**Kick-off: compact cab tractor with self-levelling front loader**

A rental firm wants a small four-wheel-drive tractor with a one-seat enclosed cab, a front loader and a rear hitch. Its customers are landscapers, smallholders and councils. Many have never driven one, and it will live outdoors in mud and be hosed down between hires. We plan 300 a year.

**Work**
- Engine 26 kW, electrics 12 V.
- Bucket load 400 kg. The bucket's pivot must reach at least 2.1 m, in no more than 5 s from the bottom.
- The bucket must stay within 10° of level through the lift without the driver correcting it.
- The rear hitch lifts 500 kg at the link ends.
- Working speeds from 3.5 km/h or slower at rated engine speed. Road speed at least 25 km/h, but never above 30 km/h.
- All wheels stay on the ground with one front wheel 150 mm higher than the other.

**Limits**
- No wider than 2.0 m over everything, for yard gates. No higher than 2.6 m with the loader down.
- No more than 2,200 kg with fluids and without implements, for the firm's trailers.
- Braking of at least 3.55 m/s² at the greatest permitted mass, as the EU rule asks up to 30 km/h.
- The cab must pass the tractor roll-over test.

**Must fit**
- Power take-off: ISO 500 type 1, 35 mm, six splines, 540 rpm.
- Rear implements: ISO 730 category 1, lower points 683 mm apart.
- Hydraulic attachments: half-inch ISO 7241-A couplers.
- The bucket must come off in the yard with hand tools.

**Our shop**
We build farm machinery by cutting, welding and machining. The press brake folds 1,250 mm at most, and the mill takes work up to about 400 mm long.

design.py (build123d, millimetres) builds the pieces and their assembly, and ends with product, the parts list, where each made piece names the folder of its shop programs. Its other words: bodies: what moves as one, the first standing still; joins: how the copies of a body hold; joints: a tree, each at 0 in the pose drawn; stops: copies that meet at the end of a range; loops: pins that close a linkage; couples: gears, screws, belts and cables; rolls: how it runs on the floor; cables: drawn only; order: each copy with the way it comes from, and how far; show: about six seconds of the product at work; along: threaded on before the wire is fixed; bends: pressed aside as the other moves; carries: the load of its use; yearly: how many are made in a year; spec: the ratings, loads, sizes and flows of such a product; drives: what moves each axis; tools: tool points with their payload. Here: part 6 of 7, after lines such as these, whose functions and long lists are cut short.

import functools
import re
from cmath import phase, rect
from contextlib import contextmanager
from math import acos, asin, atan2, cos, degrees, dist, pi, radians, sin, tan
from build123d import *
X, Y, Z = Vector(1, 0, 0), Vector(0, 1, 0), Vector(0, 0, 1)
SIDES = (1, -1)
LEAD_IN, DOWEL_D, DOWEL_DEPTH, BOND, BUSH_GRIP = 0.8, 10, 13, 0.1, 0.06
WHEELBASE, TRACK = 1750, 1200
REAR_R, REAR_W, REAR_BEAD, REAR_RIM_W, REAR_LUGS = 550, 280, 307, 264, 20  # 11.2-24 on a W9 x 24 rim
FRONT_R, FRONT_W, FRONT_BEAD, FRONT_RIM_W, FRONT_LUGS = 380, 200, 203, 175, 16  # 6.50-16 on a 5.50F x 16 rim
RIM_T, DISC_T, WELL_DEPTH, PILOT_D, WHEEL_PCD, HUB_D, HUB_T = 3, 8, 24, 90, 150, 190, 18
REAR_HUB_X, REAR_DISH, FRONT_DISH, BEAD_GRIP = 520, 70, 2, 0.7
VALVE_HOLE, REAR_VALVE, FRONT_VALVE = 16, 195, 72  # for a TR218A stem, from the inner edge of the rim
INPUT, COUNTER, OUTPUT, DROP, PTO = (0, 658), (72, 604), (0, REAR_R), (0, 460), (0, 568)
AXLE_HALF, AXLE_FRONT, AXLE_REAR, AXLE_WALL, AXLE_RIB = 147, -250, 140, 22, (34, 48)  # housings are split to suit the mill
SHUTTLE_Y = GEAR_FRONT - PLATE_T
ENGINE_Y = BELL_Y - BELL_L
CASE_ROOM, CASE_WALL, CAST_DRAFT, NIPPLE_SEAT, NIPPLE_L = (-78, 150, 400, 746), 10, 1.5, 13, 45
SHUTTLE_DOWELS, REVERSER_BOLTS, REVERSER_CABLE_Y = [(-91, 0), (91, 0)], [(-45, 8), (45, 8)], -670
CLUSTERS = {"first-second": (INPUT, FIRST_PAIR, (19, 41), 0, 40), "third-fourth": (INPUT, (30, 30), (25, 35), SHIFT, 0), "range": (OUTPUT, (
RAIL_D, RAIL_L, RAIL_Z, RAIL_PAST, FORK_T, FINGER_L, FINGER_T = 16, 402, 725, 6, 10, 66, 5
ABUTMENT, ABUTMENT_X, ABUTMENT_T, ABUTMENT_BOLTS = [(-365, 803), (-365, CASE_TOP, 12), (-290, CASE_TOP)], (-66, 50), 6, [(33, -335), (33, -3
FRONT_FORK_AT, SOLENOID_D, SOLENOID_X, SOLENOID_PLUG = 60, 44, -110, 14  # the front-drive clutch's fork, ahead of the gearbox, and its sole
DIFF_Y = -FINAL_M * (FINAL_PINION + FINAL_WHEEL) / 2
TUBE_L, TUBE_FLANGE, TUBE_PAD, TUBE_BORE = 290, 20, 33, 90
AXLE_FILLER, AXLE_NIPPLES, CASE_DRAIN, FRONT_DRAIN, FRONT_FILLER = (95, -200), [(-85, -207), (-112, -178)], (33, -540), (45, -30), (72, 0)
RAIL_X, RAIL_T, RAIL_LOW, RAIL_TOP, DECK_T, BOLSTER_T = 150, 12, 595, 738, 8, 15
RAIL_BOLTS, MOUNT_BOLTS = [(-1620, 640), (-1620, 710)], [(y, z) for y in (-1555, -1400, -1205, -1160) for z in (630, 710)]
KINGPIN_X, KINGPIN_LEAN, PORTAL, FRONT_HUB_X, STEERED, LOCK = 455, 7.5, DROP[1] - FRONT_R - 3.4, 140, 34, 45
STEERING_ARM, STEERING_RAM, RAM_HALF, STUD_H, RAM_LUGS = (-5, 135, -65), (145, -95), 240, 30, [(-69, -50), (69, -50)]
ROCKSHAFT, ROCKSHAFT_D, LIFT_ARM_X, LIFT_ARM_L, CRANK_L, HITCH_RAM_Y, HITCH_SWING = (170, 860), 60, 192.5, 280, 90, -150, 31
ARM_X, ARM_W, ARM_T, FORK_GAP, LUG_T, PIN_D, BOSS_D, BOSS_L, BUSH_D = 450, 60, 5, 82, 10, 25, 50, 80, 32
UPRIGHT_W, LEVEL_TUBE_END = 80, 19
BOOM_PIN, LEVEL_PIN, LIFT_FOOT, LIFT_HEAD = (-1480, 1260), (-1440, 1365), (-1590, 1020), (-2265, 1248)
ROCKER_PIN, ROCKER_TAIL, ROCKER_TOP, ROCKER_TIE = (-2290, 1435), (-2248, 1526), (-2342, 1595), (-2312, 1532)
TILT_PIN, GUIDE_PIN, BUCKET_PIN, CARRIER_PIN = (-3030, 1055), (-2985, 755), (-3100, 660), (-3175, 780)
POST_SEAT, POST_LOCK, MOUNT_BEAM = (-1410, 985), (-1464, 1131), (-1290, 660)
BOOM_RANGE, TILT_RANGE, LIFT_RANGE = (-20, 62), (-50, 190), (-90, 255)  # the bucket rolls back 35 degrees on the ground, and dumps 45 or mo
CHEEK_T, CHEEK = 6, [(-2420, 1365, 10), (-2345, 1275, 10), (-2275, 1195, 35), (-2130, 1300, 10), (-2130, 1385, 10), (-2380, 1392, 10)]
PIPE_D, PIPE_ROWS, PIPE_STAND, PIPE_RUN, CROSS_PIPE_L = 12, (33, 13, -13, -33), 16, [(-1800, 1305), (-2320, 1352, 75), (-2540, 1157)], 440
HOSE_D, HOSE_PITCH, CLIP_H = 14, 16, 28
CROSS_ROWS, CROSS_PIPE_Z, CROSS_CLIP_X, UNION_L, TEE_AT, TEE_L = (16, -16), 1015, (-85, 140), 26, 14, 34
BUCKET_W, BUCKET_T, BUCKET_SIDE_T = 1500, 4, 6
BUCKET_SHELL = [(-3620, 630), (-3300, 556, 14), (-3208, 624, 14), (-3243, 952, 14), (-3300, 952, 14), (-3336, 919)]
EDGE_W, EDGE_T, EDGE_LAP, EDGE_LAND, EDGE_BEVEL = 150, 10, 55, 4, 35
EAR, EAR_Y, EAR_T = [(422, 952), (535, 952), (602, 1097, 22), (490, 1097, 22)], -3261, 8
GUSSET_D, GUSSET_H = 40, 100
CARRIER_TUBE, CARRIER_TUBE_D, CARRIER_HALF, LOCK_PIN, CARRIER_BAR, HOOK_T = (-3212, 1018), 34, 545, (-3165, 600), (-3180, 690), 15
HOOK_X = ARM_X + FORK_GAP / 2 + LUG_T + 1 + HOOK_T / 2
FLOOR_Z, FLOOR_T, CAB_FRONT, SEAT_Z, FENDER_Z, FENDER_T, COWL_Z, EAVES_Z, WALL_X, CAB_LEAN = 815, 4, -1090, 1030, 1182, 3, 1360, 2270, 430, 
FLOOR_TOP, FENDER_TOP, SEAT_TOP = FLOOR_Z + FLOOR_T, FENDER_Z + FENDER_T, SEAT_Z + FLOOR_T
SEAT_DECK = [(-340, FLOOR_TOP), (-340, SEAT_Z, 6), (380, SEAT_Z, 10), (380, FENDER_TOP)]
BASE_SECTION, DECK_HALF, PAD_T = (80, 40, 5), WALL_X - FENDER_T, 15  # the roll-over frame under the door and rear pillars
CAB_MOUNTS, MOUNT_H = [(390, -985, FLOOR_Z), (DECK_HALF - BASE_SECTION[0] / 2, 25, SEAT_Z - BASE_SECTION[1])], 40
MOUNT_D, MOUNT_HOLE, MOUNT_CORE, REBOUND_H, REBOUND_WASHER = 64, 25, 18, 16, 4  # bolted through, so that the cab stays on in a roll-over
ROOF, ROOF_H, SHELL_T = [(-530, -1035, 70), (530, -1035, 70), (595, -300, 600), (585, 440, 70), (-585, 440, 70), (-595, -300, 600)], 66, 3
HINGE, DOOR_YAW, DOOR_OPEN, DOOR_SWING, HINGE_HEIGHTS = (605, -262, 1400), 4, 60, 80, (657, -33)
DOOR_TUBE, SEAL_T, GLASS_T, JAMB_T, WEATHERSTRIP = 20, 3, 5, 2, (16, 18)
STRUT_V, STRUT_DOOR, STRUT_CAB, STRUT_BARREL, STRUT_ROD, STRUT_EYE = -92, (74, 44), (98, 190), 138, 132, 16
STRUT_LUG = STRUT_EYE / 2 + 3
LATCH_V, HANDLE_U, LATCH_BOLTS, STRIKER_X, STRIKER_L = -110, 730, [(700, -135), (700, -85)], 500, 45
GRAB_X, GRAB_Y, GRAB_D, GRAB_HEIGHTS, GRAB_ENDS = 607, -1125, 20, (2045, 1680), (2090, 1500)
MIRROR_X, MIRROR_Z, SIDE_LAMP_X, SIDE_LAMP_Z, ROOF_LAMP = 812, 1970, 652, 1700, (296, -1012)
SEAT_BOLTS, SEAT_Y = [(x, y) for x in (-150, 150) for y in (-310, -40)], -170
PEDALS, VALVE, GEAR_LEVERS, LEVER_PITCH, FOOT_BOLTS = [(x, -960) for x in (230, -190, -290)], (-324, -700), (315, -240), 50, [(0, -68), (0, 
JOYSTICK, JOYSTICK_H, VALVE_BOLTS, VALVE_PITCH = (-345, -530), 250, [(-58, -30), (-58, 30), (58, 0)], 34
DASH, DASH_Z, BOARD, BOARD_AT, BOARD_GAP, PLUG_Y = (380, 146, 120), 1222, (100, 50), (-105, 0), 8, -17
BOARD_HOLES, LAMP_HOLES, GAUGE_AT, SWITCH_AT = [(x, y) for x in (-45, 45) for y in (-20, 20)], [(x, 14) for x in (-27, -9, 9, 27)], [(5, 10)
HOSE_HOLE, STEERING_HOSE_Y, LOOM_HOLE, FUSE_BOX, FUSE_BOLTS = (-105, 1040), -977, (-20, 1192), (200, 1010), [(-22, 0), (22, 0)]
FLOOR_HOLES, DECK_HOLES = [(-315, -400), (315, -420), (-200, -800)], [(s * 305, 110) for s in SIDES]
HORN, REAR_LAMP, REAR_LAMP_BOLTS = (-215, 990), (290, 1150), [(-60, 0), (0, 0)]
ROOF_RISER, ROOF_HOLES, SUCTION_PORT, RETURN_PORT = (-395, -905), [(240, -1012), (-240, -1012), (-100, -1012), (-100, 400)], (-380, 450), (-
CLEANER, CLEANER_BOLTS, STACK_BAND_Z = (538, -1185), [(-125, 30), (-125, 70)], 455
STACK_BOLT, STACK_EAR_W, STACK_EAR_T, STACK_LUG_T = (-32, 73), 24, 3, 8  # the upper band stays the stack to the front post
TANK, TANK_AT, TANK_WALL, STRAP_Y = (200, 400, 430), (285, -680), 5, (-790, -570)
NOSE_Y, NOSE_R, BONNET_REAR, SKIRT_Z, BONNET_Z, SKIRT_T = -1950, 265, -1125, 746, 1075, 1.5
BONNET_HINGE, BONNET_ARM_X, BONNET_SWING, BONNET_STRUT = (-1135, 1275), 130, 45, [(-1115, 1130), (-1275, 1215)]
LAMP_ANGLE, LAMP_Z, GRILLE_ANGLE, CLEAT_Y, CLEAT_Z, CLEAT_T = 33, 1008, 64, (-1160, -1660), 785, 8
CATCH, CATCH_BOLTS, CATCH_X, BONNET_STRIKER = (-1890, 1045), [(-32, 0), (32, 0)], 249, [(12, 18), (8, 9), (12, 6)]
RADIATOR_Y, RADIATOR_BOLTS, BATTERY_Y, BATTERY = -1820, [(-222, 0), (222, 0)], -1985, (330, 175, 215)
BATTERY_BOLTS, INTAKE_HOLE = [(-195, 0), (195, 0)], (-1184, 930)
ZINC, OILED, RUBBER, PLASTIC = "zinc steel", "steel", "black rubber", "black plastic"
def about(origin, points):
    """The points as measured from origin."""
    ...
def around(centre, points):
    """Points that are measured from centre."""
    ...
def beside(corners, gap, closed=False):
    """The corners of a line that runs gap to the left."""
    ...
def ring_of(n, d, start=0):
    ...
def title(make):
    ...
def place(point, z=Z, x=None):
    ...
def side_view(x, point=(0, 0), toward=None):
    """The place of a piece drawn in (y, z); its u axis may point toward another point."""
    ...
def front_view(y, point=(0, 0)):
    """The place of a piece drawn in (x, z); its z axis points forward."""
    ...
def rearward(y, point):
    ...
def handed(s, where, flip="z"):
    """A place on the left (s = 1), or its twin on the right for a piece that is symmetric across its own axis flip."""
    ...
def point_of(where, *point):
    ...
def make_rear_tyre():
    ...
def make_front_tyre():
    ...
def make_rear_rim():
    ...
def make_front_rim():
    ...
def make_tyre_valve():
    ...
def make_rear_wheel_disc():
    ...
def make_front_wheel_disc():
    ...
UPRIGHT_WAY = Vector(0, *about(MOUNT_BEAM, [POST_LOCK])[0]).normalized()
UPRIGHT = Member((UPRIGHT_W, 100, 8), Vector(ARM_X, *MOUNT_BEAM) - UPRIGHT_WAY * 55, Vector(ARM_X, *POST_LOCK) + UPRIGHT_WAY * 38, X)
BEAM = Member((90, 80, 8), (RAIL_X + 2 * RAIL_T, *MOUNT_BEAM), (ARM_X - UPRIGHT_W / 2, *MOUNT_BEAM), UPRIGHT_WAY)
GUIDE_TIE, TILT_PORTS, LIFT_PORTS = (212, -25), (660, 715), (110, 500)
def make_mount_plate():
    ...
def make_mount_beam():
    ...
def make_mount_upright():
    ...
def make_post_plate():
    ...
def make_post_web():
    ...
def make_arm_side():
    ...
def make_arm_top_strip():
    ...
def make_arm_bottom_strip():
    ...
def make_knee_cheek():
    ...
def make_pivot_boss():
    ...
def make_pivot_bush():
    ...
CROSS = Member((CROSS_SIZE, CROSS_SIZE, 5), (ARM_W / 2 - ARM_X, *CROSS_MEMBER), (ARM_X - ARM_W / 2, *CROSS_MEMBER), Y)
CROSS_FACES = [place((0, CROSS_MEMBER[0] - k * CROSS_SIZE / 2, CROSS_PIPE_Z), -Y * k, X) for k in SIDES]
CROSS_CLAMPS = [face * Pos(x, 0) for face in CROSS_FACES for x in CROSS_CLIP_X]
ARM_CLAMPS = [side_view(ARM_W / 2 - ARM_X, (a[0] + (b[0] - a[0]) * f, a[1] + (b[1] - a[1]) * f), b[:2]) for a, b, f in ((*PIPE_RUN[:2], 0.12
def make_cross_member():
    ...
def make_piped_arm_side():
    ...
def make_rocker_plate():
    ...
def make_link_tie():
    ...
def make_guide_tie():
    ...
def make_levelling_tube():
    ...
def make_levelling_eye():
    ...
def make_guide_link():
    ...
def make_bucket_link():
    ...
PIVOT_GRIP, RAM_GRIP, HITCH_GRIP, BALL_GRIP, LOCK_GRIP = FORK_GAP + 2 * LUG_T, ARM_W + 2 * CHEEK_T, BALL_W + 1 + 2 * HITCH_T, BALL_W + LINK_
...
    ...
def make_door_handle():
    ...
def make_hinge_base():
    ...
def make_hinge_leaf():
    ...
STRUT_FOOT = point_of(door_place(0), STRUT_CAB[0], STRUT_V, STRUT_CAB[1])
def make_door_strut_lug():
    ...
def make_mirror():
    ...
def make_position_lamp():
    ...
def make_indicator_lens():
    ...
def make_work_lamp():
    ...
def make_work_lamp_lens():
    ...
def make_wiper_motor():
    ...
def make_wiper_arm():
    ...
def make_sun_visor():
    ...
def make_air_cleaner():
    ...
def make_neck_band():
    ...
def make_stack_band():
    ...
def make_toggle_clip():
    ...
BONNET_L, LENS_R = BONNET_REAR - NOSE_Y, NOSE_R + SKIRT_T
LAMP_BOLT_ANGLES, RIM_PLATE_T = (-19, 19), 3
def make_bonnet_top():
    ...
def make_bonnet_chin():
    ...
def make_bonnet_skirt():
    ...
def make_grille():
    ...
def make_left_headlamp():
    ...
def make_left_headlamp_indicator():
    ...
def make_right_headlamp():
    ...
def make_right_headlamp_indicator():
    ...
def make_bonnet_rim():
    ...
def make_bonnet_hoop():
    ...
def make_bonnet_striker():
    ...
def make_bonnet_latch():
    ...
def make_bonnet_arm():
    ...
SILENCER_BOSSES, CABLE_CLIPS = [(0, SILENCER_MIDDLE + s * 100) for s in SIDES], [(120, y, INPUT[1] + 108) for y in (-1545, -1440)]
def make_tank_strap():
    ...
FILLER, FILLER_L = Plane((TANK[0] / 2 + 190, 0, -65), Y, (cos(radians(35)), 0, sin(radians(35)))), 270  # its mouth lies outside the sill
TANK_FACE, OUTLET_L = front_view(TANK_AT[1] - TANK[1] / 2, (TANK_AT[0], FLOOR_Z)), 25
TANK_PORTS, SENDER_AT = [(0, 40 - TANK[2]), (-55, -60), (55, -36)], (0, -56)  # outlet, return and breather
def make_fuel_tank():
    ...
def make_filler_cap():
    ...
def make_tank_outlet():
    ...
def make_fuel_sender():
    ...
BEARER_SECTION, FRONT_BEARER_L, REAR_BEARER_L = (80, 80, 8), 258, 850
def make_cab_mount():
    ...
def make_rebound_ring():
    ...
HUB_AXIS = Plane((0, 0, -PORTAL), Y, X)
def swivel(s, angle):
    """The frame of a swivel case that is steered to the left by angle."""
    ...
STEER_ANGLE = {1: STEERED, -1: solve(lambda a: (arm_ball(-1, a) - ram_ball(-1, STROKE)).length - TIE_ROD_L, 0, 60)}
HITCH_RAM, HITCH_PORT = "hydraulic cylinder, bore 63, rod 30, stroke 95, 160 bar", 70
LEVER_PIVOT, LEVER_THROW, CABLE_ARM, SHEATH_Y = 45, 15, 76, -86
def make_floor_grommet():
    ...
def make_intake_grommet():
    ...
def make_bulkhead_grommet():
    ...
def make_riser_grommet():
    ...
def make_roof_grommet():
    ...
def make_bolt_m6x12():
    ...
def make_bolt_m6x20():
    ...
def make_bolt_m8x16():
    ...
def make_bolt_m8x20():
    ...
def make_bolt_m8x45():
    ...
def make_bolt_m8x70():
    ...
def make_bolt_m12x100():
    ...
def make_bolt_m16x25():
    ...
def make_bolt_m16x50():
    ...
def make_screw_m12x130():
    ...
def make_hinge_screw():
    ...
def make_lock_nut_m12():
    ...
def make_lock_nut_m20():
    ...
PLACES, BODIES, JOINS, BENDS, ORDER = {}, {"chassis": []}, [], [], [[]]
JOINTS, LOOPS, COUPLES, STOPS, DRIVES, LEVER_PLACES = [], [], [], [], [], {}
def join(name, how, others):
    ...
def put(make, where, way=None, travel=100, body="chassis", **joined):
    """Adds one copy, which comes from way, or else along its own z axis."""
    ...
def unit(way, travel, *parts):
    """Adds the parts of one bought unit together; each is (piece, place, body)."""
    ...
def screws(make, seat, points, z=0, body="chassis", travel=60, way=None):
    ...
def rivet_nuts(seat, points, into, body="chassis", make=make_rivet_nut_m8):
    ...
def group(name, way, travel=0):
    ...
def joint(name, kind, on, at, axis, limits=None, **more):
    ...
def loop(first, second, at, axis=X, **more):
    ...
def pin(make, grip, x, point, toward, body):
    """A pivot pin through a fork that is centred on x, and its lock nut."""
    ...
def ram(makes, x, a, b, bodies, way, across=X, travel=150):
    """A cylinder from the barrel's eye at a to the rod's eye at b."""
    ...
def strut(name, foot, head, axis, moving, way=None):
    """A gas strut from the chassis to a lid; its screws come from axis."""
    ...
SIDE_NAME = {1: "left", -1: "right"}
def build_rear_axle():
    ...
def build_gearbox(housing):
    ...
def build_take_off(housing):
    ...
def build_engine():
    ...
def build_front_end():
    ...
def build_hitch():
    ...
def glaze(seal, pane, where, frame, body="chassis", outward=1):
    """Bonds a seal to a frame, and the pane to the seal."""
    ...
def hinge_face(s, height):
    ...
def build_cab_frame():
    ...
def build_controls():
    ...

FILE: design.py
def build_cab():
    for x, y, z in CAB_MOUNTS:
        for s in SIDES:
            put(make_cab_mount, Pos(s * x, y, z - MOUNT_H))
    with group("cab", Z, 900):
        with group("cab frame", Z, 100):
            front, rear, sides, bulkhead, top = build_cab_frame()
        for name in screws(make_bulkhead_grommet, front_view(CAB_FRONT - 1), [HOSE_HOLE, LOOM_HOLE]):
            join(name, "snap", bulkhead)
        for name in screws(make_roof_grommet, Pos(0, 0, EAVES_Z + 1), ROOF_HOLES) + screws(make_riser_grommet, Pos(0, 0, EAVES_Z + 1), [ROOF_RISER]):
            join(name, "snap", top)
        for make, points, z, sheet in ((make_floor_grommet, FLOOR_HOLES, FLOOR_Z, "Cab floor-1"), (make_floor_grommet, DECK_HOLES, SEAT_Z, "Seat deck-1")):
            for point in points:
                put(make, place((*point, z + FLOOR_T / 2), -Z), snap=sheet)
        build_controls()
        put(make_cowl_trim, SCREEN * Pos(0, 0, SEAL_T + GLASS_T + 2), glue=glaze(make_windscreen_seal, make_windscreen, SCREEN, front))
        glaze(make_rear_window_seal, make_rear_window, BACKLIGHT, rear)
        for name, where, parked in zip(("front wiper", "rear wiper"), WIPERS, (0, WIPER_SWEEP)):
            motor = unit(Plane(where).z_dir, 100, (make_wiper_motor, where), (make_wiper_arm, where * Rot(0, 0, parked), name))
            screws(make_bolt_m6x20, where, WIPER_BOLTS, 4, travel=22)
            joint(name, "hinge", "chassis", point_of(where, 0, 0, 12), Plane(where).z_dir, (-parked, WIPER_SWEEP - parked))
            DRIVES.append({"joint": name, "by": motor, "rated": 4, "peak": 15, "speed": 135})
        for s in SIDES:
            glaze(make_side_window_seal, make_side_window, handed(s, QUARTER), sides[s], outward=s)
            glaze(make_foot_window_seal, make_foot_window, handed(s, front_view(CAB_FRONT - 2)), bulkhead, outward=s)
            lamp, side_lamp = Pos(s * ROOF_LAMP[0], ROOF_LAMP[1], EAVES_Z), Pos(s * SIDE_LAMP_X, GRAB_Y, SIDE_LAMP_Z)
            unit(-Y, 100, (make_work_lamp, lamp), (make_work_lamp_lens, lamp))
            unit(X * s, 100, (make_position_lamp, side_lamp), (make_indicator_lens, side_lamp))
            screws(make_bolt_m8x16, side_lamp * Rot(180, 0, 0), [(0, 0)], 4)
            put(make_mirror, front_view(GRAB_Y, (s * MIRROR_X, MIRROR_Z)), X * s, clamp=f"Mirror arm-{SIDES.index(s) + 1}")
        put(make_sun_visor, Pos(*VISOR, EAVES_Z), [-Z * 80, Y * 300, X * 1200])
        screws(make_bolt_m8x16, Pos(0, 0, EAVES_Z), [VISOR, *((s * ROOF_LAMP[0], ROOF_LAMP[1]) for s in SIDES)], 2)
        put(make_roof_liner, Pos(0, 0, EAVES_Z + 3.5), glue=top)
        put(make_roof, Pos(0, 0, EAVES_Z + 2 + BOND), glue=top)
        tank = put(make_fuel_tank, Pos(*TANK_AT, FLOOR_Z), -Z)
        put(make_filler_cap, Pos(*TANK_AT, FLOOR_Z) * FILLER.location, travel=16, press=tank)
        for make, point in (*((make_tank_outlet, port) for port in TANK_PORTS), (make_fuel_sender, SENDER_AT)):
            put(make, TANK_FACE * Pos(*point), travel=16, press=tank)
        for y in STRAP_Y:
            seat, feet = Pos(TANK_AT[0], y, FLOOR_Z), [(s * STRAP_BOLT, 0) for s in SIDES]
            with group(f"tank strap {STRAP_Y.index(y) + 1}", -Z, 460):
                rivet_nuts(seat, feet, put(make_tank_strap, rearward(y, (TANK_AT[0], FLOOR_Z))))
            screws(make_bolt_m8x20, seat, feet, FLOOR_T, way=[Z * 80, Y * (-800 - y), X * 900])
    for (x, y, z), bolt, under in zip(CAB_MOUNTS, (make_bolt_m12x100, make_screw_m12x130), (PAD_T, BASE_H)):
        for s in SIDES:
            put(bolt, Pos(s * x, y, z + FLOOR_T + under), [Z * 600, Y * (-700 - y), X * s * 900])
            below = place((s * x, y, z - MOUNT_H - BEARER_SECTION[2]), -Z, X)
            put(make_rebound_ring, below, travel=50)
            put(make_lock_nut_m12, below * Pos(0, 0, REBOUND_H), travel=40)


def build_door(s, opened):
    body, frame = SIDE_NAME[s] + " door", door_place(opened)
    at = lambda v, z, flip="z": handed(s, frame * Pos(0, v, z), flip)
    inward, up, out = Plane(at(0, 0, "y")).z_dir, Plane(at(0, 0)).y_dir, Vector(s * CAB_OUT.X, 0, CAB_OUT.Z)
    strip = put(make_left_weatherstrip if s > 0 else make_right_weatherstrip, handed(s, JAMB.location * Pos(0, 0, -JAMB_T - WEATHERSTRIP[1] / 2)), out, 30, glue=f"Door jamb-{SIDES.index(s) + 1}")
    with group(body + " leaf", out, 60):
        hoop, leaves = put(make_door_frame, at(0, 0), body=body), []
        for v in HINGE_HEIGHTS:
            leaves.append(unit(inward, 100, (make_hinge_base, handed(s, HINGE_SEAT * Pos(0, v), "y")), (make_hinge_leaf, at(v, 0, "y"), body))[1])
            join(leaves[-1], "weld", hoop)
        backing = put(make_latch_plate, at(0, DOOR_TUBE / 2 + 1.5), inward, body=body, weld=hoop)
        put(make_door_rail, at(0, DOOR_TUBE / 2 + 11), inward, body=body, weld=[backing, leaves[1]])
        put(make_door_strut_lug, handed(s, frame * Pos(0, STRUT_V - STRUT_LUG) * Plane.XZ.location), inward, body=body, weld=hoop)
        latch = put(make_door_latch, at(LATCH_V, DOOR_TUBE / 2 + 3, "y"), body=body)
        screws(make_bolt_m8x16, at(LATCH_V, DOOR_TUBE / 2, "y") * Rot(180, 0, 0), about((0, LATCH_V), LATCH_BOLTS), 0, body)
        glaze(make_door_seal, make_door_glass, at(0, -DOOR_TUBE / 2), hoop, body, -s)
        screws(make_door_handle, at(LATCH_V, DOOR_TUBE / 2, "y") * Rot(180, 0, 0), [(HANDLE_U, 0)], 0, body)
    for v in HINGE_HEIGHTS:
        screws(make_bolt_m8x20, hinge_face(s, v), HINGE_BOLTS, 6, travel=30)
    BENDS.extend([strip, presser] for presser in (hoop, backing))
    joint(body, "hinge", "chassis", at(0, 0).position, up * s, (-opened, DOOR_SWING - opened))
    swing, foot = JOINTS[-1], handed(s, Pos(STRUT_FOOT)).position
    swing["holds_by"] = strut(body, foot, point_of(at(STRUT_V, 0, "y"), STRUT_DOOR[0], 0, STRUT_DOOR[1]), up, body, [up * 450, X * -foot.X, -Y * 300, X * 800, Z * 900])
    STOPS.extend([{"joint": body, "at": -opened, "between": [latch, f"Door striker-{SIDES.index(s) + 1}"]}, {"joint": body, "at": DOOR_SWING - opened, "between": swing["holds_by"]}])


def build_bonnet():
    put(make_bonnet_chin, place((0, NOSE_Y, RAIL_TOP - BOND), -Z, -X), -Y, 300, glue="Nose deck-1")
    nose = Pos(0, NOSE_Y, LAMP_Z)
    with group("nose", -Y, 1200):
        skirt = put(make_bonnet_skirt, nose)
        put(make_grille, nose, -Y, weld=skirt)
        put(make_bonnet_latch, side_view(NOSE_R - SKIRT_T, CATCH), [-X * 20, Z * 100])
        screws(make_bolt_m6x12, side_view(NOSE_R, CATCH), CATCH_BOLTS)
        put(make_intake_grommet, side_view(NOSE_R - SKIRT_T / 2, INTAKE_HOLE), snap=skirt)
        for s, makes in ((1, (make_left_headlamp, make_left_headlamp_indicator)), (-1, (make_right_headlamp, make_right_headlamp_indicator))):
            where = handed(s, nose * Rot(0, 0, LAMP_ANGLE))
            unit(-Plane(where).y_dir, 100, *((make, where) for make in makes))
            for angle in LAMP_BOLT_ANGLES:
                put(make_bolt_m6x12, where * Rot(0, 0, angle) * place((0, SKIRT_T - NOSE_R, 0), Y), travel=20)
    for s in SIDES:
        screws(make_bolt_m8x16, handed(s, side_view(NOSE_R, (0, CLEAT_Z)), "y"), [(y, 0) for y in CLEAT_Y], travel=30)
    joint("bonnet", "hinge", "chassis", (0, *BONNET_HINGE), -X, (0, BONNET_SWING))
    swing, (foot, head) = JOINTS[-1], (Vector(BONNET_ARM_X - STRUT_LUG, *p) for p in BONNET_STRUT)
    with group("bonnet frame", [Z * 120, -Y * 60, Z * 300]):
        rim = put(make_bonnet_rim, Pos(0, NOSE_Y, BONNET_Z + RIM_PLATE_T / 2), body="bonnet")
        hoop = put(make_bonnet_hoop, Pos(0, 0, BONNET_Z + RIM_PLATE_T + DOOR_TUBE / 2), body="bonnet", weld=rim)
        put(make_bonnet_striker, place((CATCH_X, CATCH[0], BONNET_Z), -Z), body="bonnet", weld=rim)
        for s in SIDES:
            put(make_bonnet_arm, side_view(s * BONNET_ARM_X, BONNET_HINGE), Z, body="bonnet", weld=[rim, hoop])
    for s in SIDES:
        put(make_hinge_screw, place((s * (BONNET_ARM_X - 4), *BONNET_HINGE), -X * s), travel=22)
    swing["holds_by"] = strut("bonnet", foot, head, -X, "bonnet")
    put(make_bonnet_top, Pos(0, NOSE_Y, BONNET_Z + RIM_PLATE_T + BOND), Z, 300, "bonnet", glue=rim)
    STOPS.extend([{"joint": "bonnet", "at": 0, "between": [rim, skirt]}, {"joint": "bonnet", "at": BONNET_SWING, "between": swing["holds_by"]}])


def build_wheels():
    for s in SIDES:
        rear, front = handed(s, side_view(REAR_HUB_X, (0, REAR_R)), "y"), swivel(s, STEER_ANGLE[s]) * HUB_AXIS.location * Pos(0, 0, FRONT_HUB_X)
        for body, hub, offset, width, makes in ((" rear wheel", rear, TRACK / 2 - REAR_HUB_X, REAR_RIM_W, (make_rear_rim, make_rear_wheel_disc, make_rear_tyre)),
                                                (" front wheel", front, TRACK / 2 - KINGPIN_X - FRONT_HUB_X, FRONT_RIM_W, (make_front_rim, make_front_wheel_disc, make_front_tyre))):
            body = SIDE_NAME[s] + body
            with group(body + " and tyre", Plane(hub).z_dir, 350):
                rim = put(makes[0], hub * Pos(0, 0, offset - width / 2), body=body)
                put(makes[1], hub * Pos(0, 0, DISC_T), None, 250, body, weld=rim)
                valve, bead = (REAR_VALVE, REAR_BEAD) if hub is rear else (FRONT_VALVE, FRONT_BEAD)
                put(make_tyre_valve, hub * place((bead - RIM_T - WELL_DEPTH, 0, offset - width / 2 + valve), -X), Plane(hub).x_dir, 50, body, press=rim)
                put(makes[2], hub * Pos(0, 0, offset) * Rot(0 if s > 0 else 180, 0, 0), Plane(hub).z_dir, 350, body, press=rim)  # the beads are levered over the flange and seated by air; the inner tube is left off
            screws(make_bolt_m16x25, hub, ring_of(6, WHEEL_PCD), DISC_T, body)


def bushed(make, x, point, body, way=X, **joined):
    """A boss that is centred on x; gives its name and place."""
    where = side_view(x - BOSS_L / 2, point)
    return put(make, where, way, body=body, **joined), where


def press_bushes(bosses, body):
    for boss, where in bosses:
        put(make_pivot_bush, where, body=body, press=boss)


def unions(name, wire, where):
    for end, way in ((0, -1), (1, 1)):
        put(make_pipe_union, where * place(wire @ end, (wire % end) * way, Z), None, 30, "boom", crimp=name)


def build_boom():
    bosses, inner_sides = [], []
    for s in SIDES:
        with group(SIDE_NAME[s] + " arm", X * s, 100):
            side = lambda k: side_view(s * ARM_X + k * s * (ARM_W - ARM_T) / 2, BOOM_PIN)
            inner = put(make_arm_side if s > 0 else make_piped_arm_side, side(-1), body="boom")
            strips = [put(make, side(0), X * s, body="boom", weld=inner) for make in (make_arm_top_strip, make_arm_bottom_strip)]
            outer = put(make_arm_side, side(1), X * s, body="boom", weld=strips)
            for k, sheet in ((-1, inner), (1, outer)):
                put(make_knee_cheek, side_view(s * ARM_X + k * s * (ARM_W + CHEEK_T) / 2, LIFT_HEAD), X * k * s, body="boom", weld=sheet)
            bosses += [bushed(make_pivot_boss, s * ARM_X, p, "boom", weld=[inner, outer]) for p in (BOOM_PIN, ROCKER_PIN, GUIDE_PIN, BUCKET_PIN)]
        inner_sides.append(inner)
        if s > 0:
            cross = put(make_cross_member, CROSS.plane.location, -Y, body="boom")
    join(cross, "weld", inner_sides)
    put(make_coupler_bracket, BRACKET_PLACE, Z, body="boom", weld=cross)
    press_bushes(bosses, "boom")
    for seats, wall in ((ARM_CLAMPS, inner_sides[1]), (CROSS_CLAMPS, cross)):
        for seat in seats:
            rivet_nuts(seat, [(0, 0)], wall, "boom")
    for seat in (BRACKET_PLACE * at for at in COUPLER_SEATS):
        coupler, _ = unit(Plane(seat).z_dir, 60, (make_quick_coupler, seat * Pos(0, 0, ARM_T), "boom"), (make_dust_cap, seat * Pos(0, 0, ARM_T + 60), "boom"))
        put(make_lock_nut_m20, seat * Rot(180, 0, 0), None, 50, "boom")
        put(make_pipe_elbow, seat * Pos(0, 0, ARM_T - 45) * Rot(180, 0, 90), None, 30, "boom", crimp=coupler)
    with group("arm pipes", X, 100):
        run = side_view(ARM_W / 2 - ARM_X + PIPE_STAND, PIPE_RUN[0])
        pipes = unit(X, 100, *((make, run, "boom") for make in (make_lowering_pipe, make_raising_pipe, make_dumping_pipe, make_rollback_pipe)))
        for k, way in ((1, -1), (0, -1), (2, 1)):
            put(make_pipe_clip, ARM_CLAMPS[k], Plane(ARM_CLAMPS[k]).x_dir * way, 350, "boom", clamp=pipes)
        for row, pipe in enumerate(pipes):
            unions(pipe, arm_pipe_route(row), run)
    for name, face, branches in zip(("tilt", "lift"), CROSS_FACES, ([(-Y, Z), (-Z, -Z)], [(Y, Y), (Y, Y)])):
        with group(name + " cross pipes", [Plane(face).z_dir * 5, -Z * 150]):
            ends = [[point_of(face, s * CROSS_PIPE_L / 2, 0, PIPE_STAND) + Z * row for s in SIDES] for row in CROSS_ROWS]
            pipes = unit(-Y, 100, *((make_cross_pipe, place(right, X), "boom") for _, right in ends))
            for x, way in zip(CROSS_CLIP_X, (-X, X)):
                put(make_twin_pipe_clip, face * Pos(x, 0), way, 250, "boom", clamp=pipes)
            for pipe, (left, right), (tee, elbow) in zip(pipes, ends, branches):
                put(make_pipe_tee, place(right, -X, tee), None, 30, "boom", crimp=pipe)
                put(make_pipe_elbow, place(left, X, elbow), None, 30, "boom", crimp=pipe)
    for where in ARM_CLAMPS:  # the couplers' hoses ride on the pipe clips
        put(make_hose_clip, where * Pos(0, 0, CLIP_H), body="boom")
        screws(make_bolt_m8x70, where, [(0, 0)], 2 * CLIP_H, "boom", 80)
    for where in CROSS_CLAMPS:
        screws(make_bolt_m8x45, where, [(0, 0)], CLIP_H, "boom", 60)


def build_bucket():
    at, floor = lambda x: side_view(x, BUCKET_PIN), lambda x: side_view(x, BUCKET_SHELL[0], BUCKET_SHELL[1][:2])
    halves = [put(make_bucket_shell, at(s * SHELL_W / 2), X * s, body="bucket") for s in SIDES]
    join(halves[0], "weld", halves[1])
    edge = put(make_cutting_edge, floor(0) * place((EDGE_LAP - EDGE_W, -EDGE_T, 0), Y, X), -Z, body="bucket", weld=halves)
    put(make_bucket_rail_strip, side_view(0, *RAIL_STRIP) * Pos(0.05, -BUCKET_T / 2) * Plane.XZ.location, X, BUCKET_W, "bucket", weld=halves)
    for s, half in zip(SIDES, halves):
        put(make_bucket_side, at(s * (BUCKET_W - BUCKET_SIDE_T) / 2), X * s, body="bucket", weld=[half, edge])
        put(make_wear_strip, floor(s * HOOK_X) * Pos(EDGE_LAP + 8, -4) * Plane.XZ.location, -Z, body="bucket", weld=half)
        ear = put(make_bucket_ear, handed(s, front_view(EAR_Y, EAR[0])), Z, body="bucket", weld=half)
        put(make_ear_gusset, Pos(s * HOOK_X, EAR_Y - (EAR_T + GUSSET_D) / 2, EAR[0][1]), -Y, body="bucket", weld=[ear, half])
        put(make_bucket_hook, at(s * HOOK_X), Y, body="bucket", weld=[ear, half])

def build_loader():
    for s in SIDES:
        with group(SIDE_NAME[s] + " mount", [X * 3, -Z * 280, X * 500] if s > 0 else -X, 60):
            foot = put(make_mount_plate, side_view(s * (RAIL_X + 1.5 * RAIL_T), MOUNT_BEAM))
            beam = put(make_mount_beam, handed(s, BEAM.plane.location, "y"), X * s, weld=foot)
            put(make_mount_upright, handed(s, UPRIGHT.plane.location, "x"), X * s, weld=beam)
        screws(make_bolt_m16x50, handed(s, side_view(RAIL_X + 2 * RAIL_T), "y"), [(y, s * z) for y, z in MOUNT_BOLTS])
        with group(SIDE_NAME[s] + " post", UPRIGHT_WAY, 300):
            web = put(make_post_web, front_view(-1398, (s * ARM_X, 1225)))
            for k in SIDES:
                put(make_post_plate, side_view(s * ARM_X + k * (FORK_GAP + LUG_T) / 2, BOOM_PIN), X * k, weld=web)
        pin(make_pivot_pin, PIVOT_GRIP, s * ARM_X, POST_SEAT, -s, "chassis")
        put(make_lock_handle, pin(make_post_lock_pin, PIVOT_GRIP, s * ARM_X, POST_LOCK, -s, "chassis") * Rot(180, 0, 0) * Rot(0, 0, 90 * s))
    cleaner = Pos(*CLEANER, FLOOR_TOP)
    unit(X, 200, (make_air_cleaner, cleaner), (make_neck_band, cleaner * Pos(0, 0, 68)), (make_stack_band, cleaner * Pos(0, 0, STACK_BAND_Z)), *((make_toggle_clip, cleaner * Rot(0, 0, angle) * Plane.XZ.location) for angle in (-90, 10, 170)))
    screws(make_bolt_m8x20, Pos(*CLEANER, FLOOR_TOP), CLEANER_BOLTS, 6)
    put(make_bolt_m8x16, cleaner * place((*STACK_BOLT, STACK_BAND_Z), -Z, X), travel=60)
    with group("boom frame", (0, -1, 1), 300):
        build_boom()
    joint("boom", "hinge", "chassis", (0, *BOOM_PIN), -X, BOOM_RANGE)
    with group("carrier", -Y, 200):
        bar = put(make_carrier_tube, side_view(-CARRIER_HALF, CARRIER_TUBE), body="bucket")
        cheeks = [put(make_carrier_cheek, side_view(s * (ARM_X + k * (FORK_GAP + LUG_T) / 2), BUCKET_PIN), X * s, 200, "bucket", weld=bar) for k in (-1, 1) for s in SIDES]
        put(make_carrier_bar, LOWER_BAR.plane.location, -Y, body="bucket", weld=cheeks[:2])
        for s in SIDES:
            put(make_carrier_end_stop, side_view(s * (CARRIER_HALF + LUG_T / 2), CARRIER_TUBE), X * s, body="bucket", weld=bar)
    joint("bucket", "hinge", "boom", (0, *BUCKET_PIN), -X)
    for s in SIDES:
        x, plates = s * ARM_X, [s * ARM_X + k * (FORK_GAP + LUG_T) / 2 for k in SIDES]
        lift, lift_rod, rocker, level, tilt, tilt_rod, guide, link = (f"{SIDE_NAME[s]} {name}" for name in ("lift barrel", "lift rod", "rocker", "levelling link", "tilt barrel", "tilt rod", "guide link", "bucket link"))
        lifter = ram((make_lift_barrel, make_lift_rod), x, LIFT_HEAD, LIFT_FOOT, (lift, lift_rod), -Z, -X * s, 110)
        for body, make, between, origin, toward, tie in ((rocker, make_rocker_plate, make_link_tie, ROCKER_PIN, None, about(ROCKER_PIN, [ROCKER_TIE])[0]), (guide, make_guide_link, make_guide_tie, GUIDE_PIN, TILT_PIN, GUIDE_TIE)):
            with group(body + " pair", Z, 200):
                spacer = put(between, side_view(x - FORK_GAP / 2, origin, toward) * Pos(*tie), body=body)
                for k, plate_x in zip(SIDES, plates):
                    put(make, side_view(plate_x, origin, toward), X * k, body=body, weld=spacer)
        with group(level + " rod", (0, 0.4, 1), 150):
            along = Vector(0, *about(LEVEL_PIN, [ROCKER_TAIL])[0]).normalized()
            rod = put(make_levelling_tube, place(Vector(x, *LEVEL_PIN) + along * LEVEL_TUBE_END, along, X), body=level)
            press_bushes([bushed(make_levelling_eye, x, p, level, weld=rod) for p in (LEVEL_PIN, ROCKER_TAIL)], level)
        with group(link + " pair", (0, 0.1, 1), 100):
            boss = bushed(make_pivot_boss, x, CARRIER_PIN, link)
            for k in SIDES:
                put(make_bucket_link, side_view(x + k * 27, CARRIER_PIN, TILT_PIN), X * k, body=link, weld=boss[0])
            press_bushes([boss], link)
        down = Vector(0, *about(ROCKER_TOP, [TILT_PIN])[0])
        top = place((x, *ROCKER_TOP), down, -X * s)
        tilter = unit((0, -0.6, 0.8), 150, (make_tilt_barrel, top, tilt), (make_tilt_rod, place((x, *TILT_PIN), -down, X), tilt_rod))
        screws(make_port_union, top * Plane.YZ.location, [(0, z) for z in TILT_PORTS], 47, tilt)
        for point in (BOOM_PIN, LEVEL_PIN, LIFT_FOOT):
            pin(make_pivot_pin, PIVOT_GRIP, x, point, -s, "chassis")
        pin(make_ram_pin, RAM_GRIP, x, LIFT_HEAD, -s, "boom")
        for point, body in ((ROCKER_PIN, rocker), (ROCKER_TAIL, rocker), (ROCKER_TOP, rocker), (TILT_PIN, guide), (GUIDE_PIN, guide), (CARRIER_PIN, "bucket"), (BUCKET_PIN, "bucket")):
            pin(make_pivot_pin, PIVOT_GRIP, x, point, 1, body)
        for body, on, point in ((lift, "boom", LIFT_HEAD), (rocker, "boom", ROCKER_PIN), (level, "chassis", LEVEL_PIN), (tilt, rocker, ROCKER_TOP), (guide, "boom", GUIDE_PIN), (link, "bucket", CARRIER_PIN)):
            joint(body, "hinge", on, (x, *point), X)
        joint(lift_rod, "slide", lift, (x, *LIFT_FOOT), (0, *about(LIFT_HEAD, [LIFT_FOOT])[0]))
        joint(tilt_rod, "slide", tilt, (x, *TILT_PIN), down, TILT_RANGE if s > 0 else None)
        for first, second, point in ((lift_rod, "chassis", LIFT_FOOT), (level, rocker, ROCKER_TAIL), (tilt_rod, guide, TILT_PIN), (link, guide, TILT_PIN)):
            loop(first, second, (x, *point))
        if s > 0:
            DRIVES.append({"joint": "boom", "by": lifter, "rated": 14000, "peak": 16500, "speed": 20, "brake": True})
            DRIVES.append({"joint": tilt_rod, "by": tilter[:2], "rated": 31000, "peak": 40000, "speed": 90, "brake": True})
    with group("bucket body", [Z * 40, -Y * 300]):
        build_bucket()
    for s in SIDES:
        pin(make_bucket_lock_pin, LOCK_GRIP, s * (HOOK_X + (HOOK_T - LOCK_GRIP) / 2), LOCK_PIN, s, "bucket")


AXLE_HOUSING = build_rear_axle()
build_gearbox(AXLE_HOUSING)
build_take_off(AXLE_HOUSING)
build_engine()
build_front_end()
build_hitch()
build_cab()
build_door(-1, 0)
build_door(1, DOOR_OPEN)
build_bonnet()
build_loader()
build_wheels()


# ---------------------------------------------------------------- hoses and cables
# Oil, working circuit: 12 cm3 pump section, 28 l/min at 160 bar, to the valve; from there to the lift, tilt and hitch cylinders and the couplers; back to the gearbox.
# Oil, steering circuit: 6 cm3 pump section, 14 l/min at 100 bar, to the steering unit and its cylinder. Brakes and clutch: a line from each pedal's master cylinder.
# Both sections draw from the common sump through a hose of 32 bore, at 0.9 m/s.
# Push-pull cables: from the levers to the four valve spools, the three shift rails, the shuttle, the injection pump, the take-off and front-drive clutches, the differential lock and both brakes.
# 12 V starting rail: 100 Ah battery, 250 A, by the 300 A terminal fuse and 35 mm2 to the starter, and back from the block; the 40 A alternator charges it through a 6 mm2 fusible lead.
# 12 V switched rail: 10 mm2 from the 80 A terminal fuse to the fuse and relay box. The key works its main, glow and starter relays, and each circuit has a fuse of its own:
#   fuel solenoid (2 A on 5; key off shuts it, and so stops every drive), glow plugs (30 A on 40), starter solenoid (20 A on 30), board, gauges and senders (1 A on 5),
#   head, side and tail lamps (11 A on 15), work lamps (9 A on 15), wipers (5 A on 10), and indicators, stop lamps, horn and front-drive solenoid (16 A on 20).
# The starter relay's coil lies in series with the switches of the clutch pedal and the seat; the brake pedals' switches light the stop lamps.
# Four-wheel braking: the break contacts of those two switches lie in parallel, and feed the solenoid that holds the front drive out, through its selector's contact.
#   Both pedals (in their first 2 degrees), the front-drive lever, key off or a broken lead let the clutch's spring engage it; one pedal alone, for turning, does not.
# Cables are looms, with a core for each function and one for the return; the flasher's left and right cores join the lamps' looms at the light switch's plug.
CABLES = []


def cable(d, *stations, finish=RUBBER, ease=5):
    """A cable round the corners of a line, which it leaves ease diameters before each; a name among the stations is the body that carries those after it."""
    body, corners, through = "chassis", [], []
    for station in stations:
        if isinstance(station, str):
            body = station
        else:
            corners.append((body, Vector(station)))
    for k, ((first, a), (second, b)) in enumerate(zip(corners, corners[1:])):
        way, length, bends = (b - a).normalized(), (b - a).length, (k > 0, k < len(corners) - 2)
        lead = min(ease * d, length / max(sum(bends), 1))
        ends = [[first, a + way * (lead * bends[0]), way], [second, b - way * (lead * bends[1]), way]]
        through += ends if length - lead * sum(bends) > d else ends[not bends[1]:][:1]
    CABLES.append({"d": d, "finish": finish, "through": through})


def under_valve(column, z):
    """From a port in the valve's underside down to the height z."""
    return [(VALVE[0] + VALVE_PITCH * column, VALVE[1], height) for height in (FLOOR_Z - 80, z)]


def into_branch(fitting, lead=60):
    """The last straight of a hose, into the side port of a tee or elbow."""
    return point_of(fitting, TEE_L + lead, 0, TEE_AT), point_of(fitting, TEE_L, 0, TEE_AT)


def lay_loader_hoses():
    run, tees, couplers, elbows = side_view(ARM_W / 2 - ARM_X + PIPE_STAND, PIPE_RUN[0]), PLACES["Pipe tee"], PLACES["Pipe elbow"][:2], PLACES["Pipe elbow"][2:]
    for k, (column, row) in enumerate((c, r) for c in (-1, 0, 1) for r in (1, 0)):
        x, z = VALVE[0] + HOSE_PITCH * column, FLOOR_Z - 29 + HOSE_PITCH * row
        port = Vector(VALVE[0] + VALVE_PITCH * column, VALVE[1] - 50, FLOOR_Z - 56 + VALVE_PITCH * row)
        trunk = (port, port - Y * 50, (x, port.Y - 160, z), (x, -1400 + 16 * row, z), (x, -1440 + 22 * row, 1100), "boom", (x, -1500 + 26 * row, 1310 + 18 * row))  # it bends about the boom's pivot
        if k < 4:
            wire, inlet = arm_pipe_route(3 - k), point_of(tees[k], 0, 0, UNION_L)
            beyond = lambda end, out: point_of(run, *(wire @ end + (wire % end) * out))
            cable(HOSE_D, *trunk, beyond(0, -120), beyond(0, -UNION_L), ease=8)
            over = [[(-350, inlet.Y, 1105), inlet - X * 70], [(-400, inlet.Y, 1075), inlet - X * 140], [inlet - X * 140], [inlet - X * 150]][k]
            cable(HOSE_D, "boom", beyond(1, UNION_L), beyond(1, 80), *over, inlet)
        else:
            z, lane = HOSE_PITCH * row, (CROSS_ROWS[row], CLIP_H + PIPE_STAND)
            knee = point_of(run, *beside(about(PIPE_RUN[0], PIPE_RUN), CROSS_ROWS[row])[1][:2], CLIP_H)
            cable(HOSE_D, *trunk, point_of(ARM_CLAMPS[0], -180, *lane), knee, point_of(ARM_CLAMPS[2], 130, *lane), (-334 + 3 * z, -2680 + z, 1078 - z), *into_branch(couplers[row], 74 + 22 * row), ease=8)
    for s in SIDES:
        tilt, lift, inward = *(PLACES[name][SIDES.index(s)] for name in ("Tilt barrel", "Lift barrel")), -X * s
        fittings = elbows if s > 0 else tees
        for k in (0, 1):
            port = point_of(tilt, 109, 0, TILT_PORTS[k])
            loops = [[(170, -2900, 1270), (165, -2790, 1250)], [(215, -2930, 1130), (135, -2900, 1040), (135, -2890, 880)]][k] if s > 0 else [[(-290, -2905, 1110), (-375, -2885, 1050), (-330, -2880, 950)], [(-275, -2990, 1060), (-370, -2940, 990), (-335, -2890, 890)]][k]
            cable(HOSE_D, SIDE_NAME[s] + " tilt barrel", port, port + inward * 60, "boom", *loops, *into_branch(fittings[k], 70 + 30 * k), ease=8)
            port, x = point_of(lift, 47, 0, LIFT_PORTS[k]), s * (356 - 16 * k)
            cable(HOSE_D, SIDE_NAME[s] + " lift barrel", port, (x, port.Y, port.Z), (x + s * 10, *LIFT_HEAD), "boom", (s * (404 - 16 * k), -2400, 1190), (s * (404 - 16 * k), -2530 + 20 * k, 1070), *into_branch(fittings[2 + k]))


def lay_tractor_hoses():
    pump, wall = ENGINE_Y - 390, CASE_ROOM[0] - NIPPLE_L
    cable(42, (wall, *SUCTION_PORT), (-305, *SUCTION_PORT), (-230, -1000, 455), (-206, pump - 30, 520), (-206, pump - 30, INPUT[1] + 80), ease=3.2)
    cable(HOSE_D, *under_valve(-1, 660), (-235, -1080, 670), (-215, -1230, 750), (-205, -1400, 785), (-205, pump, 785))
    cable(24, *under_valve(1, 620), (-250, RETURN_PORT[0], 680), (wall, *RETURN_PORT), ease=3.6)
    cable(HOSE_D, *under_valve(0, 660), (VALVE[0], -440, 660), (-240, -290, 760), (-120, -110, 880), (0, HITCH_RAM_Y + HITCH_PORT, 880), "hitch barrel", point_of(PLACES["Hitch barrel"][0], 0, -53.5, HITCH_PORT))
    for k, (across, up) in enumerate((a, b) for a in SIDES for b in SIDES):
        x, z = HOSE_HOLE[0] + 7 * across, HOSE_HOLE[1] + 7 * up
        trunk = ((-40, STEERING_HOSE_Y - 7 * across, z), (x, STEERING_HOSE_Y - 7 * across, z), (x, -1160, z))
        if across > 0:
            cable(10, *trunk, (-190, -1455 - 6 * up, z - 20), (-190, -1455 - 6 * up, 835 + 8 * up), (-190, pump, 835 + 8 * up))
        else:
            ram_y, ram_z = STEERING_RAM[0] - WHEELBASE + 29, DROP[1] + STEERING_RAM[1]
            cable(10, *trunk, (-245, -1440 - 7 * up, z - 20), (-245, -1440 - 7 * up, 420 - 12 * up), "front axle", (80 * up, -1480, ram_z), (80 * up, ram_y, ram_z))
    hole_x, hole_y = FLOOR_HOLES[2]
    ends = [[(hole_x + 14, hole_y + 6, INPUT[1]), (-24, hole_y + 6, INPUT[1])], [(hole_x, hole_y + 6, 795), (-60, -500, 808), (200, -385, 808), (218, DIFF_Y, 740), (218, DIFF_Y, REAR_R + 60)],
            [(hole_x - 14, hole_y + 6, 740), (-218, DIFF_Y, 730), (-218, DIFF_Y, REAR_R + 60)]]
    for (x, y), end in zip(PEDALS, ends):
        cable(6, (x, y + 52, FLOOR_TOP + 40), (x, y + 95, FLOOR_TOP + 40), (*end[0][:2], FLOOR_TOP + 40), *end)
    outlet, back, breather = (point_of(TANK_FACE, *port, OUTLET_L) for port in TANK_PORTS)
    cable(9.5, outlet + Y * (OUTLET_L + 12), outlet + Y * 150, (*TANK_AT, FLOOR_Z - TANK[2] - 4))  # the pick-up, in the tank's sump
    cable(9.5, back, back - Y * 35, (back.X, back.Y - 35, 505), (-182, back.Y - 35, 497), (-182, -1075, 640), (-200, -1085, 770), (-252, -1118, 895), (-225, -1340, 895), (-165, -1340, 870))  # fuel return
    cable(9.5, breather, breather + Vector(0, -40, 14), (breather.X - 50, CAB_FRONT - 22, 795), (breather.X - 50, CAB_FRONT - 22, 1000))  # the breather ends high on the bulkhead
    cable(9.5, outlet, outlet - Y * 60, (100, -1000, 495), (-197, -1000, 495), (-197, -1100, 760), (-240, -1130, 880), (-215, -1300, 880), (-165, -1300, 870))  # fuel
    cable(30, (-120, RADIATOR_Y + 30, 1130), (-120, -1620, 1130), (-60, -1636, 998), ease=4)  # coolant
    cable(24, (-175, RADIATOR_Y + 30, 778), (-175, ENGINE_Y - 572, 778))
    cable(40, (CLEANER[0] - 105, CLEANER[1] - 25, FLOOR_TOP + 32), (377, CLEANER[1] - 25, FLOOR_TOP + 32), (302, *INTAKE_HOLE), (95, *INTAKE_HOLE), ease=3)  # air


def lay_control_cables():
    def from_lever(name, hole, z):
        """From a console, or from a gear lever through its post, and down through a hole to the height z."""
        if name not in CLUSTERS:
            start = point_of(LEVER_PLACES[name + " lever"], 0, -52, 0)
            return start, (*hole, start.Z), (*hole, z)
        start, post = (point_of(LEVER_PLACES[name + " lever"], 0, y, CABLE_ARM) for y in (-5.5, SHEATH_Y - 30))
        return name + " lever", start, "chassis", post, (*hole, post.Z - 20), (*hole, z)

    for k, (name, finger) in enumerate(zip(CLUSTERS, PLACES["Shift finger"])):
        end, hole = point_of(finger, 0, -FINGER_L, 0), around(FLOOR_HOLES[1], [(11 * (k - 1), 11 * (1 - k))])[0]
        cable(6, *from_lever(name, hole, 780), (end.X + 70, hole[1], 780), (end.X, hole[1], end.Z), (end.X, ABUTMENT[0][0] + 20, end.Z), name + " rail", end)
    left, right = (around(hole, [(s * 14 * k, 0) for k in (-1, 0, 1)]) for s, hole in zip(SIDES, DECK_HOLES))
    cable(6, *from_lever("shuttle", left[0], 800), (280, -200, 800), (110, -300, 800), (110, -560, 798), (0, REVERSER_CABLE_Y, 798), (0, REVERSER_CABLE_Y, INPUT[1] + 57))
    cable(6, *from_lever("front drive", around(DECK_HOLES[0], [(0, 14)])[0], 780), (320, -250, 780), (200, -330, 640), (178, -400, 480), (178, SHUTTLE_Y - FRONT_FORK_AT, DROP[1]), (54, SHUTTLE_Y - FRONT_FORK_AT, DROP[1]))
    for k, name in enumerate(("lift", "tilt", "hitch", "coupler")):
        spool, hole = Vector(VALVE[0] + VALVE_PITCH * (k - 1.5), VALVE[1] + 90, FLOOR_Z - 50), around(FLOOR_HOLES[0], [(11 * (k - 1.5), 0)])[0]
        stick_end = [(JOYSTICK[0] + 12 * k, JOYSTICK[1] + 40, FLOOR_TOP + 80), (*hole, FLOOR_TOP + 80), (*hole, spool.Z)]
        cable(6, *(stick_end if k < 2 else from_lever(name, hole, spool.Z)), spool + Y * 60, spool)
    brake = AXLE_HALF + TUBE_PAD + 52
    cable(6, *from_lever("parking brake", left[2], 720), (300, DIFF_Y, 720), (300, DIFF_Y, REAR_R), (brake, DIFF_Y, REAR_R))
    cable(6, *from_lever("parking brake", left[1], 860), (300, -260, 860), (-300, -260, 860), (-300, DIFF_Y, 700), (-300, DIFF_Y, REAR_R), (-brake, DIFF_Y, REAR_R))
    cable(6, *from_lever("throttle", right[0], 830), (-270, -200, 830), (-130, -290, 780), (-130, -700, 780), (-175, -900, 797), (-175, -1120, 797), (-160, -1128, 878), (-150, ENGINE_Y - 150, 878))
    clutch, lock = AXLE_NIPPLES
    cable(6, *from_lever("take-off", right[1], 790), (-290, -190, 790), (*clutch, 790), (*clutch, 642), (-65, -100, 648), (-65, 50, 648), (-30, 50, 648))
    cable(6, *from_lever("differential lock", right[2], 765), (-320, lock[1], 765), (*lock, 765), (*lock, 575), (-74, lock[1], 575))


def lay_wiring():
    top, post_y, solenoid = SKIRT_Z + BATTERY[2] + 18, BATTERY_Y + 55, Vector(150, ENGINE_Y - 150, 858)
    cable(10, (50, post_y, top + 10), (50, post_y, top + 50), (215, post_y, top + 50), (228, -1880, 830), (228, -1740, 830), (225, -1640, 768), (120, -1615, 766), *CABLE_CLIPS, (120, -1385, 766), solenoid - Y * 120, solenoid, finish="#b3202a plastic")
    cable(10, (-50, post_y, top), (-50, post_y, top + 40), (-228, post_y, top + 40), (-228, -1880, 830), (-228, -1740, 830), (-228, -1715, 905), (-190, -1610, 905), (-95, -1610, 905))
    cable(6, (122, ENGINE_Y - 430, 848), (108, -1475, 855), (112, -1400, 872), solenoid + Vector(10, 0, 14), finish="#b3202a plastic")
    behind = lambda point, depth: Vector(-point[0], CAB_FRONT + DASH[2] - depth, DASH_Z + point[1])
    key, lights, plug = behind(SWITCH_AT[0], 45), behind(SWITCH_AT[1], 45), behind((BOARD_AT[0], BOARD_AT[1] + PLUG_Y), SHELL_T + BOARD_GAP + 1.6)

    def loom(k, end, y):
        """From the back of an instrument out through the bulkhead, as far as y."""
        x, z = around(LOOM_HOLE, ring_of(6, 22))[k]
        return end, end - Y * 28, (x, CAB_FRONT + 26, z), (x, y, z)

    gap, fuse = CAB_FRONT - 19, Vector(FUSE_BOX[0], CAB_FRONT - 19, FUSE_BOX[1])  # the looms go down behind the bonnet's rim, clear of its swing
    cable(6, (61, post_y + 9, top + 10), (61, post_y + 9, top + 34), (210, post_y + 9, top + 34), (210, -1880, 1055), (210, -1625, 1055), (82, -1545, 1068), (82, -1190, 1068), (fuse.X - 30, -1150, 1068), (fuse.X - 30, gap, 1068), fuse + Vector(-30, 0, 40), finish="#b3202a plastic")
    cable(9, *loom(1, key, gap), (110, gap, LOOM_HOLE[1] + 3), (fuse.X, gap, LOOM_HOLE[1] + 3), fuse + Z * 40)
    cable(6, *loom(4, plug, gap), (-50, gap, 1100), (-50, gap, 950), (-120, -1170, 875), (-120, ENGINE_Y - 150, 875))
    cable(4, key - Z * 5, key - Z * 5 - Y * 20, plug - X * 8 - Y * 52, plug - X * 8)
    cable(8, key + X * 5 - Z * 3, key + Vector(5, -25, -3), lights + Vector(5, -25, 3), lights + X * 5 + Z * 3, finish="#b3202a plastic")
    cable(5, fuse + Vector(-30, 0, -40), (fuse.X - 30, gap, 900), solenoid + Vector(12, 140, 12), solenoid + Vector(12, 120, 12))  # starter solenoid
    cable(5, fuse + Vector(-42, 0, -40), (fuse.X - 42, gap - 14, 935), (40, gap - 14, 935), (40, ENGINE_Y - 40, 935))  # glow plugs
    cable(4, fuse + Vector(-16, 0, -40), (fuse.X - 16, gap - 12, 915), (-136, gap - 12, 915), (-136, -1160, 870), (-136, ENGINE_Y - 150, 870))  # fuel solenoid
    cable(4, fuse + Vector(16, 0, -40), (fuse.X + 16, gap - 12, 905), (HORN[0], gap - 12, 905), (HORN[0], gap - 2, HORN[1] - 40))
    sender = point_of(TANK_FACE, *SENDER_AT, 14)
    cable(4, fuse + Vector(40, 0, -40), (fuse.X + 40, gap, 795), (sender.X, -935, 795), sender - Y * 30, sender)
    flasher = behind(SWITCH_AT[2], 45)
    cable(5, flasher, flasher - Y * 22, lights + Vector(0, -22, -5), lights - Z * 5)
    side, floor, deck = behind((-DASH[0] / 2, SWITCH_AT[1][1]), DASH[2] - 40), FLOOR_TOP + 6, SEAT_TOP + 6
    for (u, v), start, run in zip(ring_of(3, 7), (key, lights, lights), (
            [(150, -1050, floor), (150, -356, floor), (150, -356, deck + 40), (100, SEAT_Y - 150, deck + 40)],
            *([(lane, -1040, floor), (lane, -356, floor), (lane, -356, deck), (lane, 180, deck), (s * (REAR_LAMP[0] - 30), 290, deck), (s * (REAR_LAMP[0] - 30), 300, REAR_LAMP[1]), (s * (REAR_LAMP[0] - 30), SEAT_DECK[-1][0], REAR_LAMP[1])] for s, lane in ((1, 192), (-1, 182))))):
        cable(5, start, start + Vector(0, v - 42, 0), side + Vector(-60, v, u), side + Vector(30, v, u), side + Vector(30, v, -200), *run)  # the seat's switch and the rear lamps
    switches = [Vector(x, y - 52, FLOOR_TOP + 20) for x, y in PEDALS]
    cable(4, key, key - Y * 30, side + Vector(-60, -6, 0), side + Vector(45, -6, 0), switches[0] - Y * 45, switches[0])  # on from the clutch pedal to the brake pedals
    cable(4, switches[0] - X * 12, switches[0] + Vector(-12, -20), (120, -1030, floor + 12), (100, -860, floor), (-100, -860, floor), (-130, -1040, floor), switches[1] - Y * 28, switches[1])
    cable(4, *(switch + Vector(x, y) for switch, x, y in ((switches[1], -12, 0), (switches[1], -12, -25), (switches[2], 0, -25), (switches[2], 0, 0))))
    start, lane, hole = switches[1] + Vector(-12, 0, 12), (PEDALS[1][0] + PEDALS[2][0]) / 2, around(FLOOR_HOLES[2], [(0, -12)])[0]
    socket = Vector(SOLENOID_X - SOLENOID_PLUG, SHUTTLE_Y - FRONT_FORK_AT, DROP[1])
    cable(5, start, start - Y * 30, (lane, start.Y - 30, start.Z), (lane, hole[1] - 50, FLOOR_TOP + 26), (*hole, FLOOR_TOP + 26), (*hole, REAR_R), socket - X * 50, socket)  # front-drive solenoid
    for point in GAUGE_AT:
        cable(4, behind(point, 50), behind(point, 72), plug + X * 8 - Y * 60, plug + X * 8)
    for s, head, side in ((1, 5, 0), (-1, 2, 3)):
        lamp = lambda r: point_of(handed(s, Pos(0, NOSE_Y, LAMP_Z) * Rot(0, 0, LAMP_ANGLE)), 0, -r, 0)
        cable(6, *loom(head, lights, gap), (s * 80, gap, 1140), (s * 80, gap, 1060), (s * 90, -1540, 1060), (s * 220, -1620, 1055), (s * 220, NOSE_Y, 1055), lamp(160), lamp(LENS_R - 45))
        cable(5, *loom(side, lights, CAB_FRONT - 17), (s * 290, CAB_FRONT - 17, LOOM_HOLE[1]), (s * 290, CAB_FRONT - 12, 1340), (s * 485, CAB_FRONT - 12, 1340), (s * 490, CAB_FRONT - 10, 1440), (s * 500, GRAB_Y - 16, 1510),
              (s * (GRAB_X + 25), GRAB_Y - 22, SIDE_LAMP_Z - 35), (s * (GRAB_X + 25), GRAB_Y - 22, SIDE_LAMP_Z))
    ends = [*([(x, y, EAVES_Z - 35), (x, y - 32, EAVES_Z - 35)] for x, y in ROOF_HOLES[:2]),
            *([(*hole, motor.Z), motor] for hole, motor in zip(ROOF_HOLES[2:], (point_of(WIPERS[0], -42, 0, 14), point_of(WIPERS[1], 42, 0, 14))))]
    for (u, v), hole, end in zip(ring_of(4, 8), ROOF_HOLES, ends):
        riser = Vector(ROOF_RISER[0] + u, ROOF_RISER[1] + v, EAVES_Z + 24)
        cable(5, lights + Z * u, lights + Vector(0, v - 35, u), lights + Vector(-110, v - 35, u), (-300, -1035 + v, 1325 + u), (-450 + u, -1025 + v, 1335 + u), (-418 + u, -945 + v, 2120), riser - Z * 90, riser, (*hole, riser.Z), *end)


lay_loader_hoses()
lay_tractor_hoses()
lay_control_cables()
lay_wiring()

def copies(make):
    return [where * make() for where in PLACES[title(make)]]


if __name__ == "__main__":
    assembly = Compound(children=[
        *copies(make_rear_tyre),  # Rear tyre
        *copies(make_front_tyre),  # Front tyre
        *copies(make_rear_rim),  # Rear rim
        *copies(make_front_rim),  # Front rim
        *copies(make_tyre_valve),  # Tyre valve
        *copies(make_rear_wheel_disc),  # Rear wheel disc
        *copies(make_front_wheel_disc),  # Front wheel disc
        *copies(make_mount_plate),  # Mount plate
        *copies(make_mount_beam),  # Mount beam
        *copies(make_mount_upright),  # Mount upright
        *copies(make_post_plate),  # Post plate
        *copies(make_post_web),  # Post web
        *copies(make_arm_side),  # Arm side
        *copies(make_arm_top_strip),  # Arm top strip
        *copies(make_arm_bottom_strip),  # Arm bottom strip
        *copies(make_knee_cheek),  # Knee cheek
        *copies(make_pivot_boss),  # Pivot boss
        *copies(make_pivot_bush),  # Pivot bush
        *copies(make_cross_member),  # Cross member
        *copies(make_piped_arm_side),  # Piped arm side
        *copies(make_rocker_plate),  # Rocker plate
        *copies(make_link_tie),  # Link tie
        *copies(make_guide_tie),  # Guide tie
        *copies(make_levelling_tube),  # Levelling tube
        *copies(make_levelling_eye),  # Levelling eye
        *copies(make_guide_link),  # Guide link
        *copies(make_bucket_link),  # Bucket link
        *copies(make_pivot_pin),  # Pivot pin
        *copies(make_ram_pin),  # Ram pin
        *copies(make_bucket_lock_pin),  # Bucket lock pin
        *copies(make_post_lock_pin),  # Post lock pin
        *copies(make_lock_handle),  # Lock handle

        *copies(make_lift_barrel),  # Lift barrel
        *copies(make_lift_rod),  # Lift rod
        *copies(make_tilt_barrel),  # Tilt barrel
        *copies(make_tilt_rod),  # Tilt rod
        *copies(make_port_union),  # Port union
        *copies(make_carrier_cheek),  # Carrier cheek
        *copies(make_carrier_tube),  # Carrier tube
        *copies(make_carrier_end_stop),  # Carrier end stop
        *copies(make_carrier_bar),  # Carrier bar
        *copies(make_bucket_shell),  # Bucket shell
        *copies(make_bucket_side),  # Bucket side
        *copies(make_cutting_edge),  # Cutting edge
        *copies(make_bucket_rail_strip),  # Bucket rail strip
        *copies(make_wear_strip),  # Wear strip
        *copies(make_bucket_ear),  # Bucket ear
        *copies(make_ear_gusset),  # Ear gusset
        *copies(make_bucket_hook),  # Bucket hook
        *copies(make_lowering_pipe),  # Lowering pipe
        *copies(make_raising_pipe),  # Raising pipe
        *copies(make_dumping_pipe),  # Dumping pipe
        *copies(make_rollback_pipe),  # Rollback pipe
        *copies(make_cross_pipe),  # Cross pipe
        *copies(make_pipe_clip),  # Pipe clip
        *copies(make_twin_pipe_clip),  # Twin pipe clip
        *copies(make_hose_clip),  # Hose clip
        *copies(make_pipe_union),  # Pipe union
        *copies(make_pipe_tee),  # Pipe tee
        *copies(make_pipe_elbow),  # Pipe elbow
        *copies(make_coupler_bracket),  # Coupler bracket
        *copies(make_quick_coupler),  # Quick coupler
        *copies(make_dust_cap),  # Dust cap
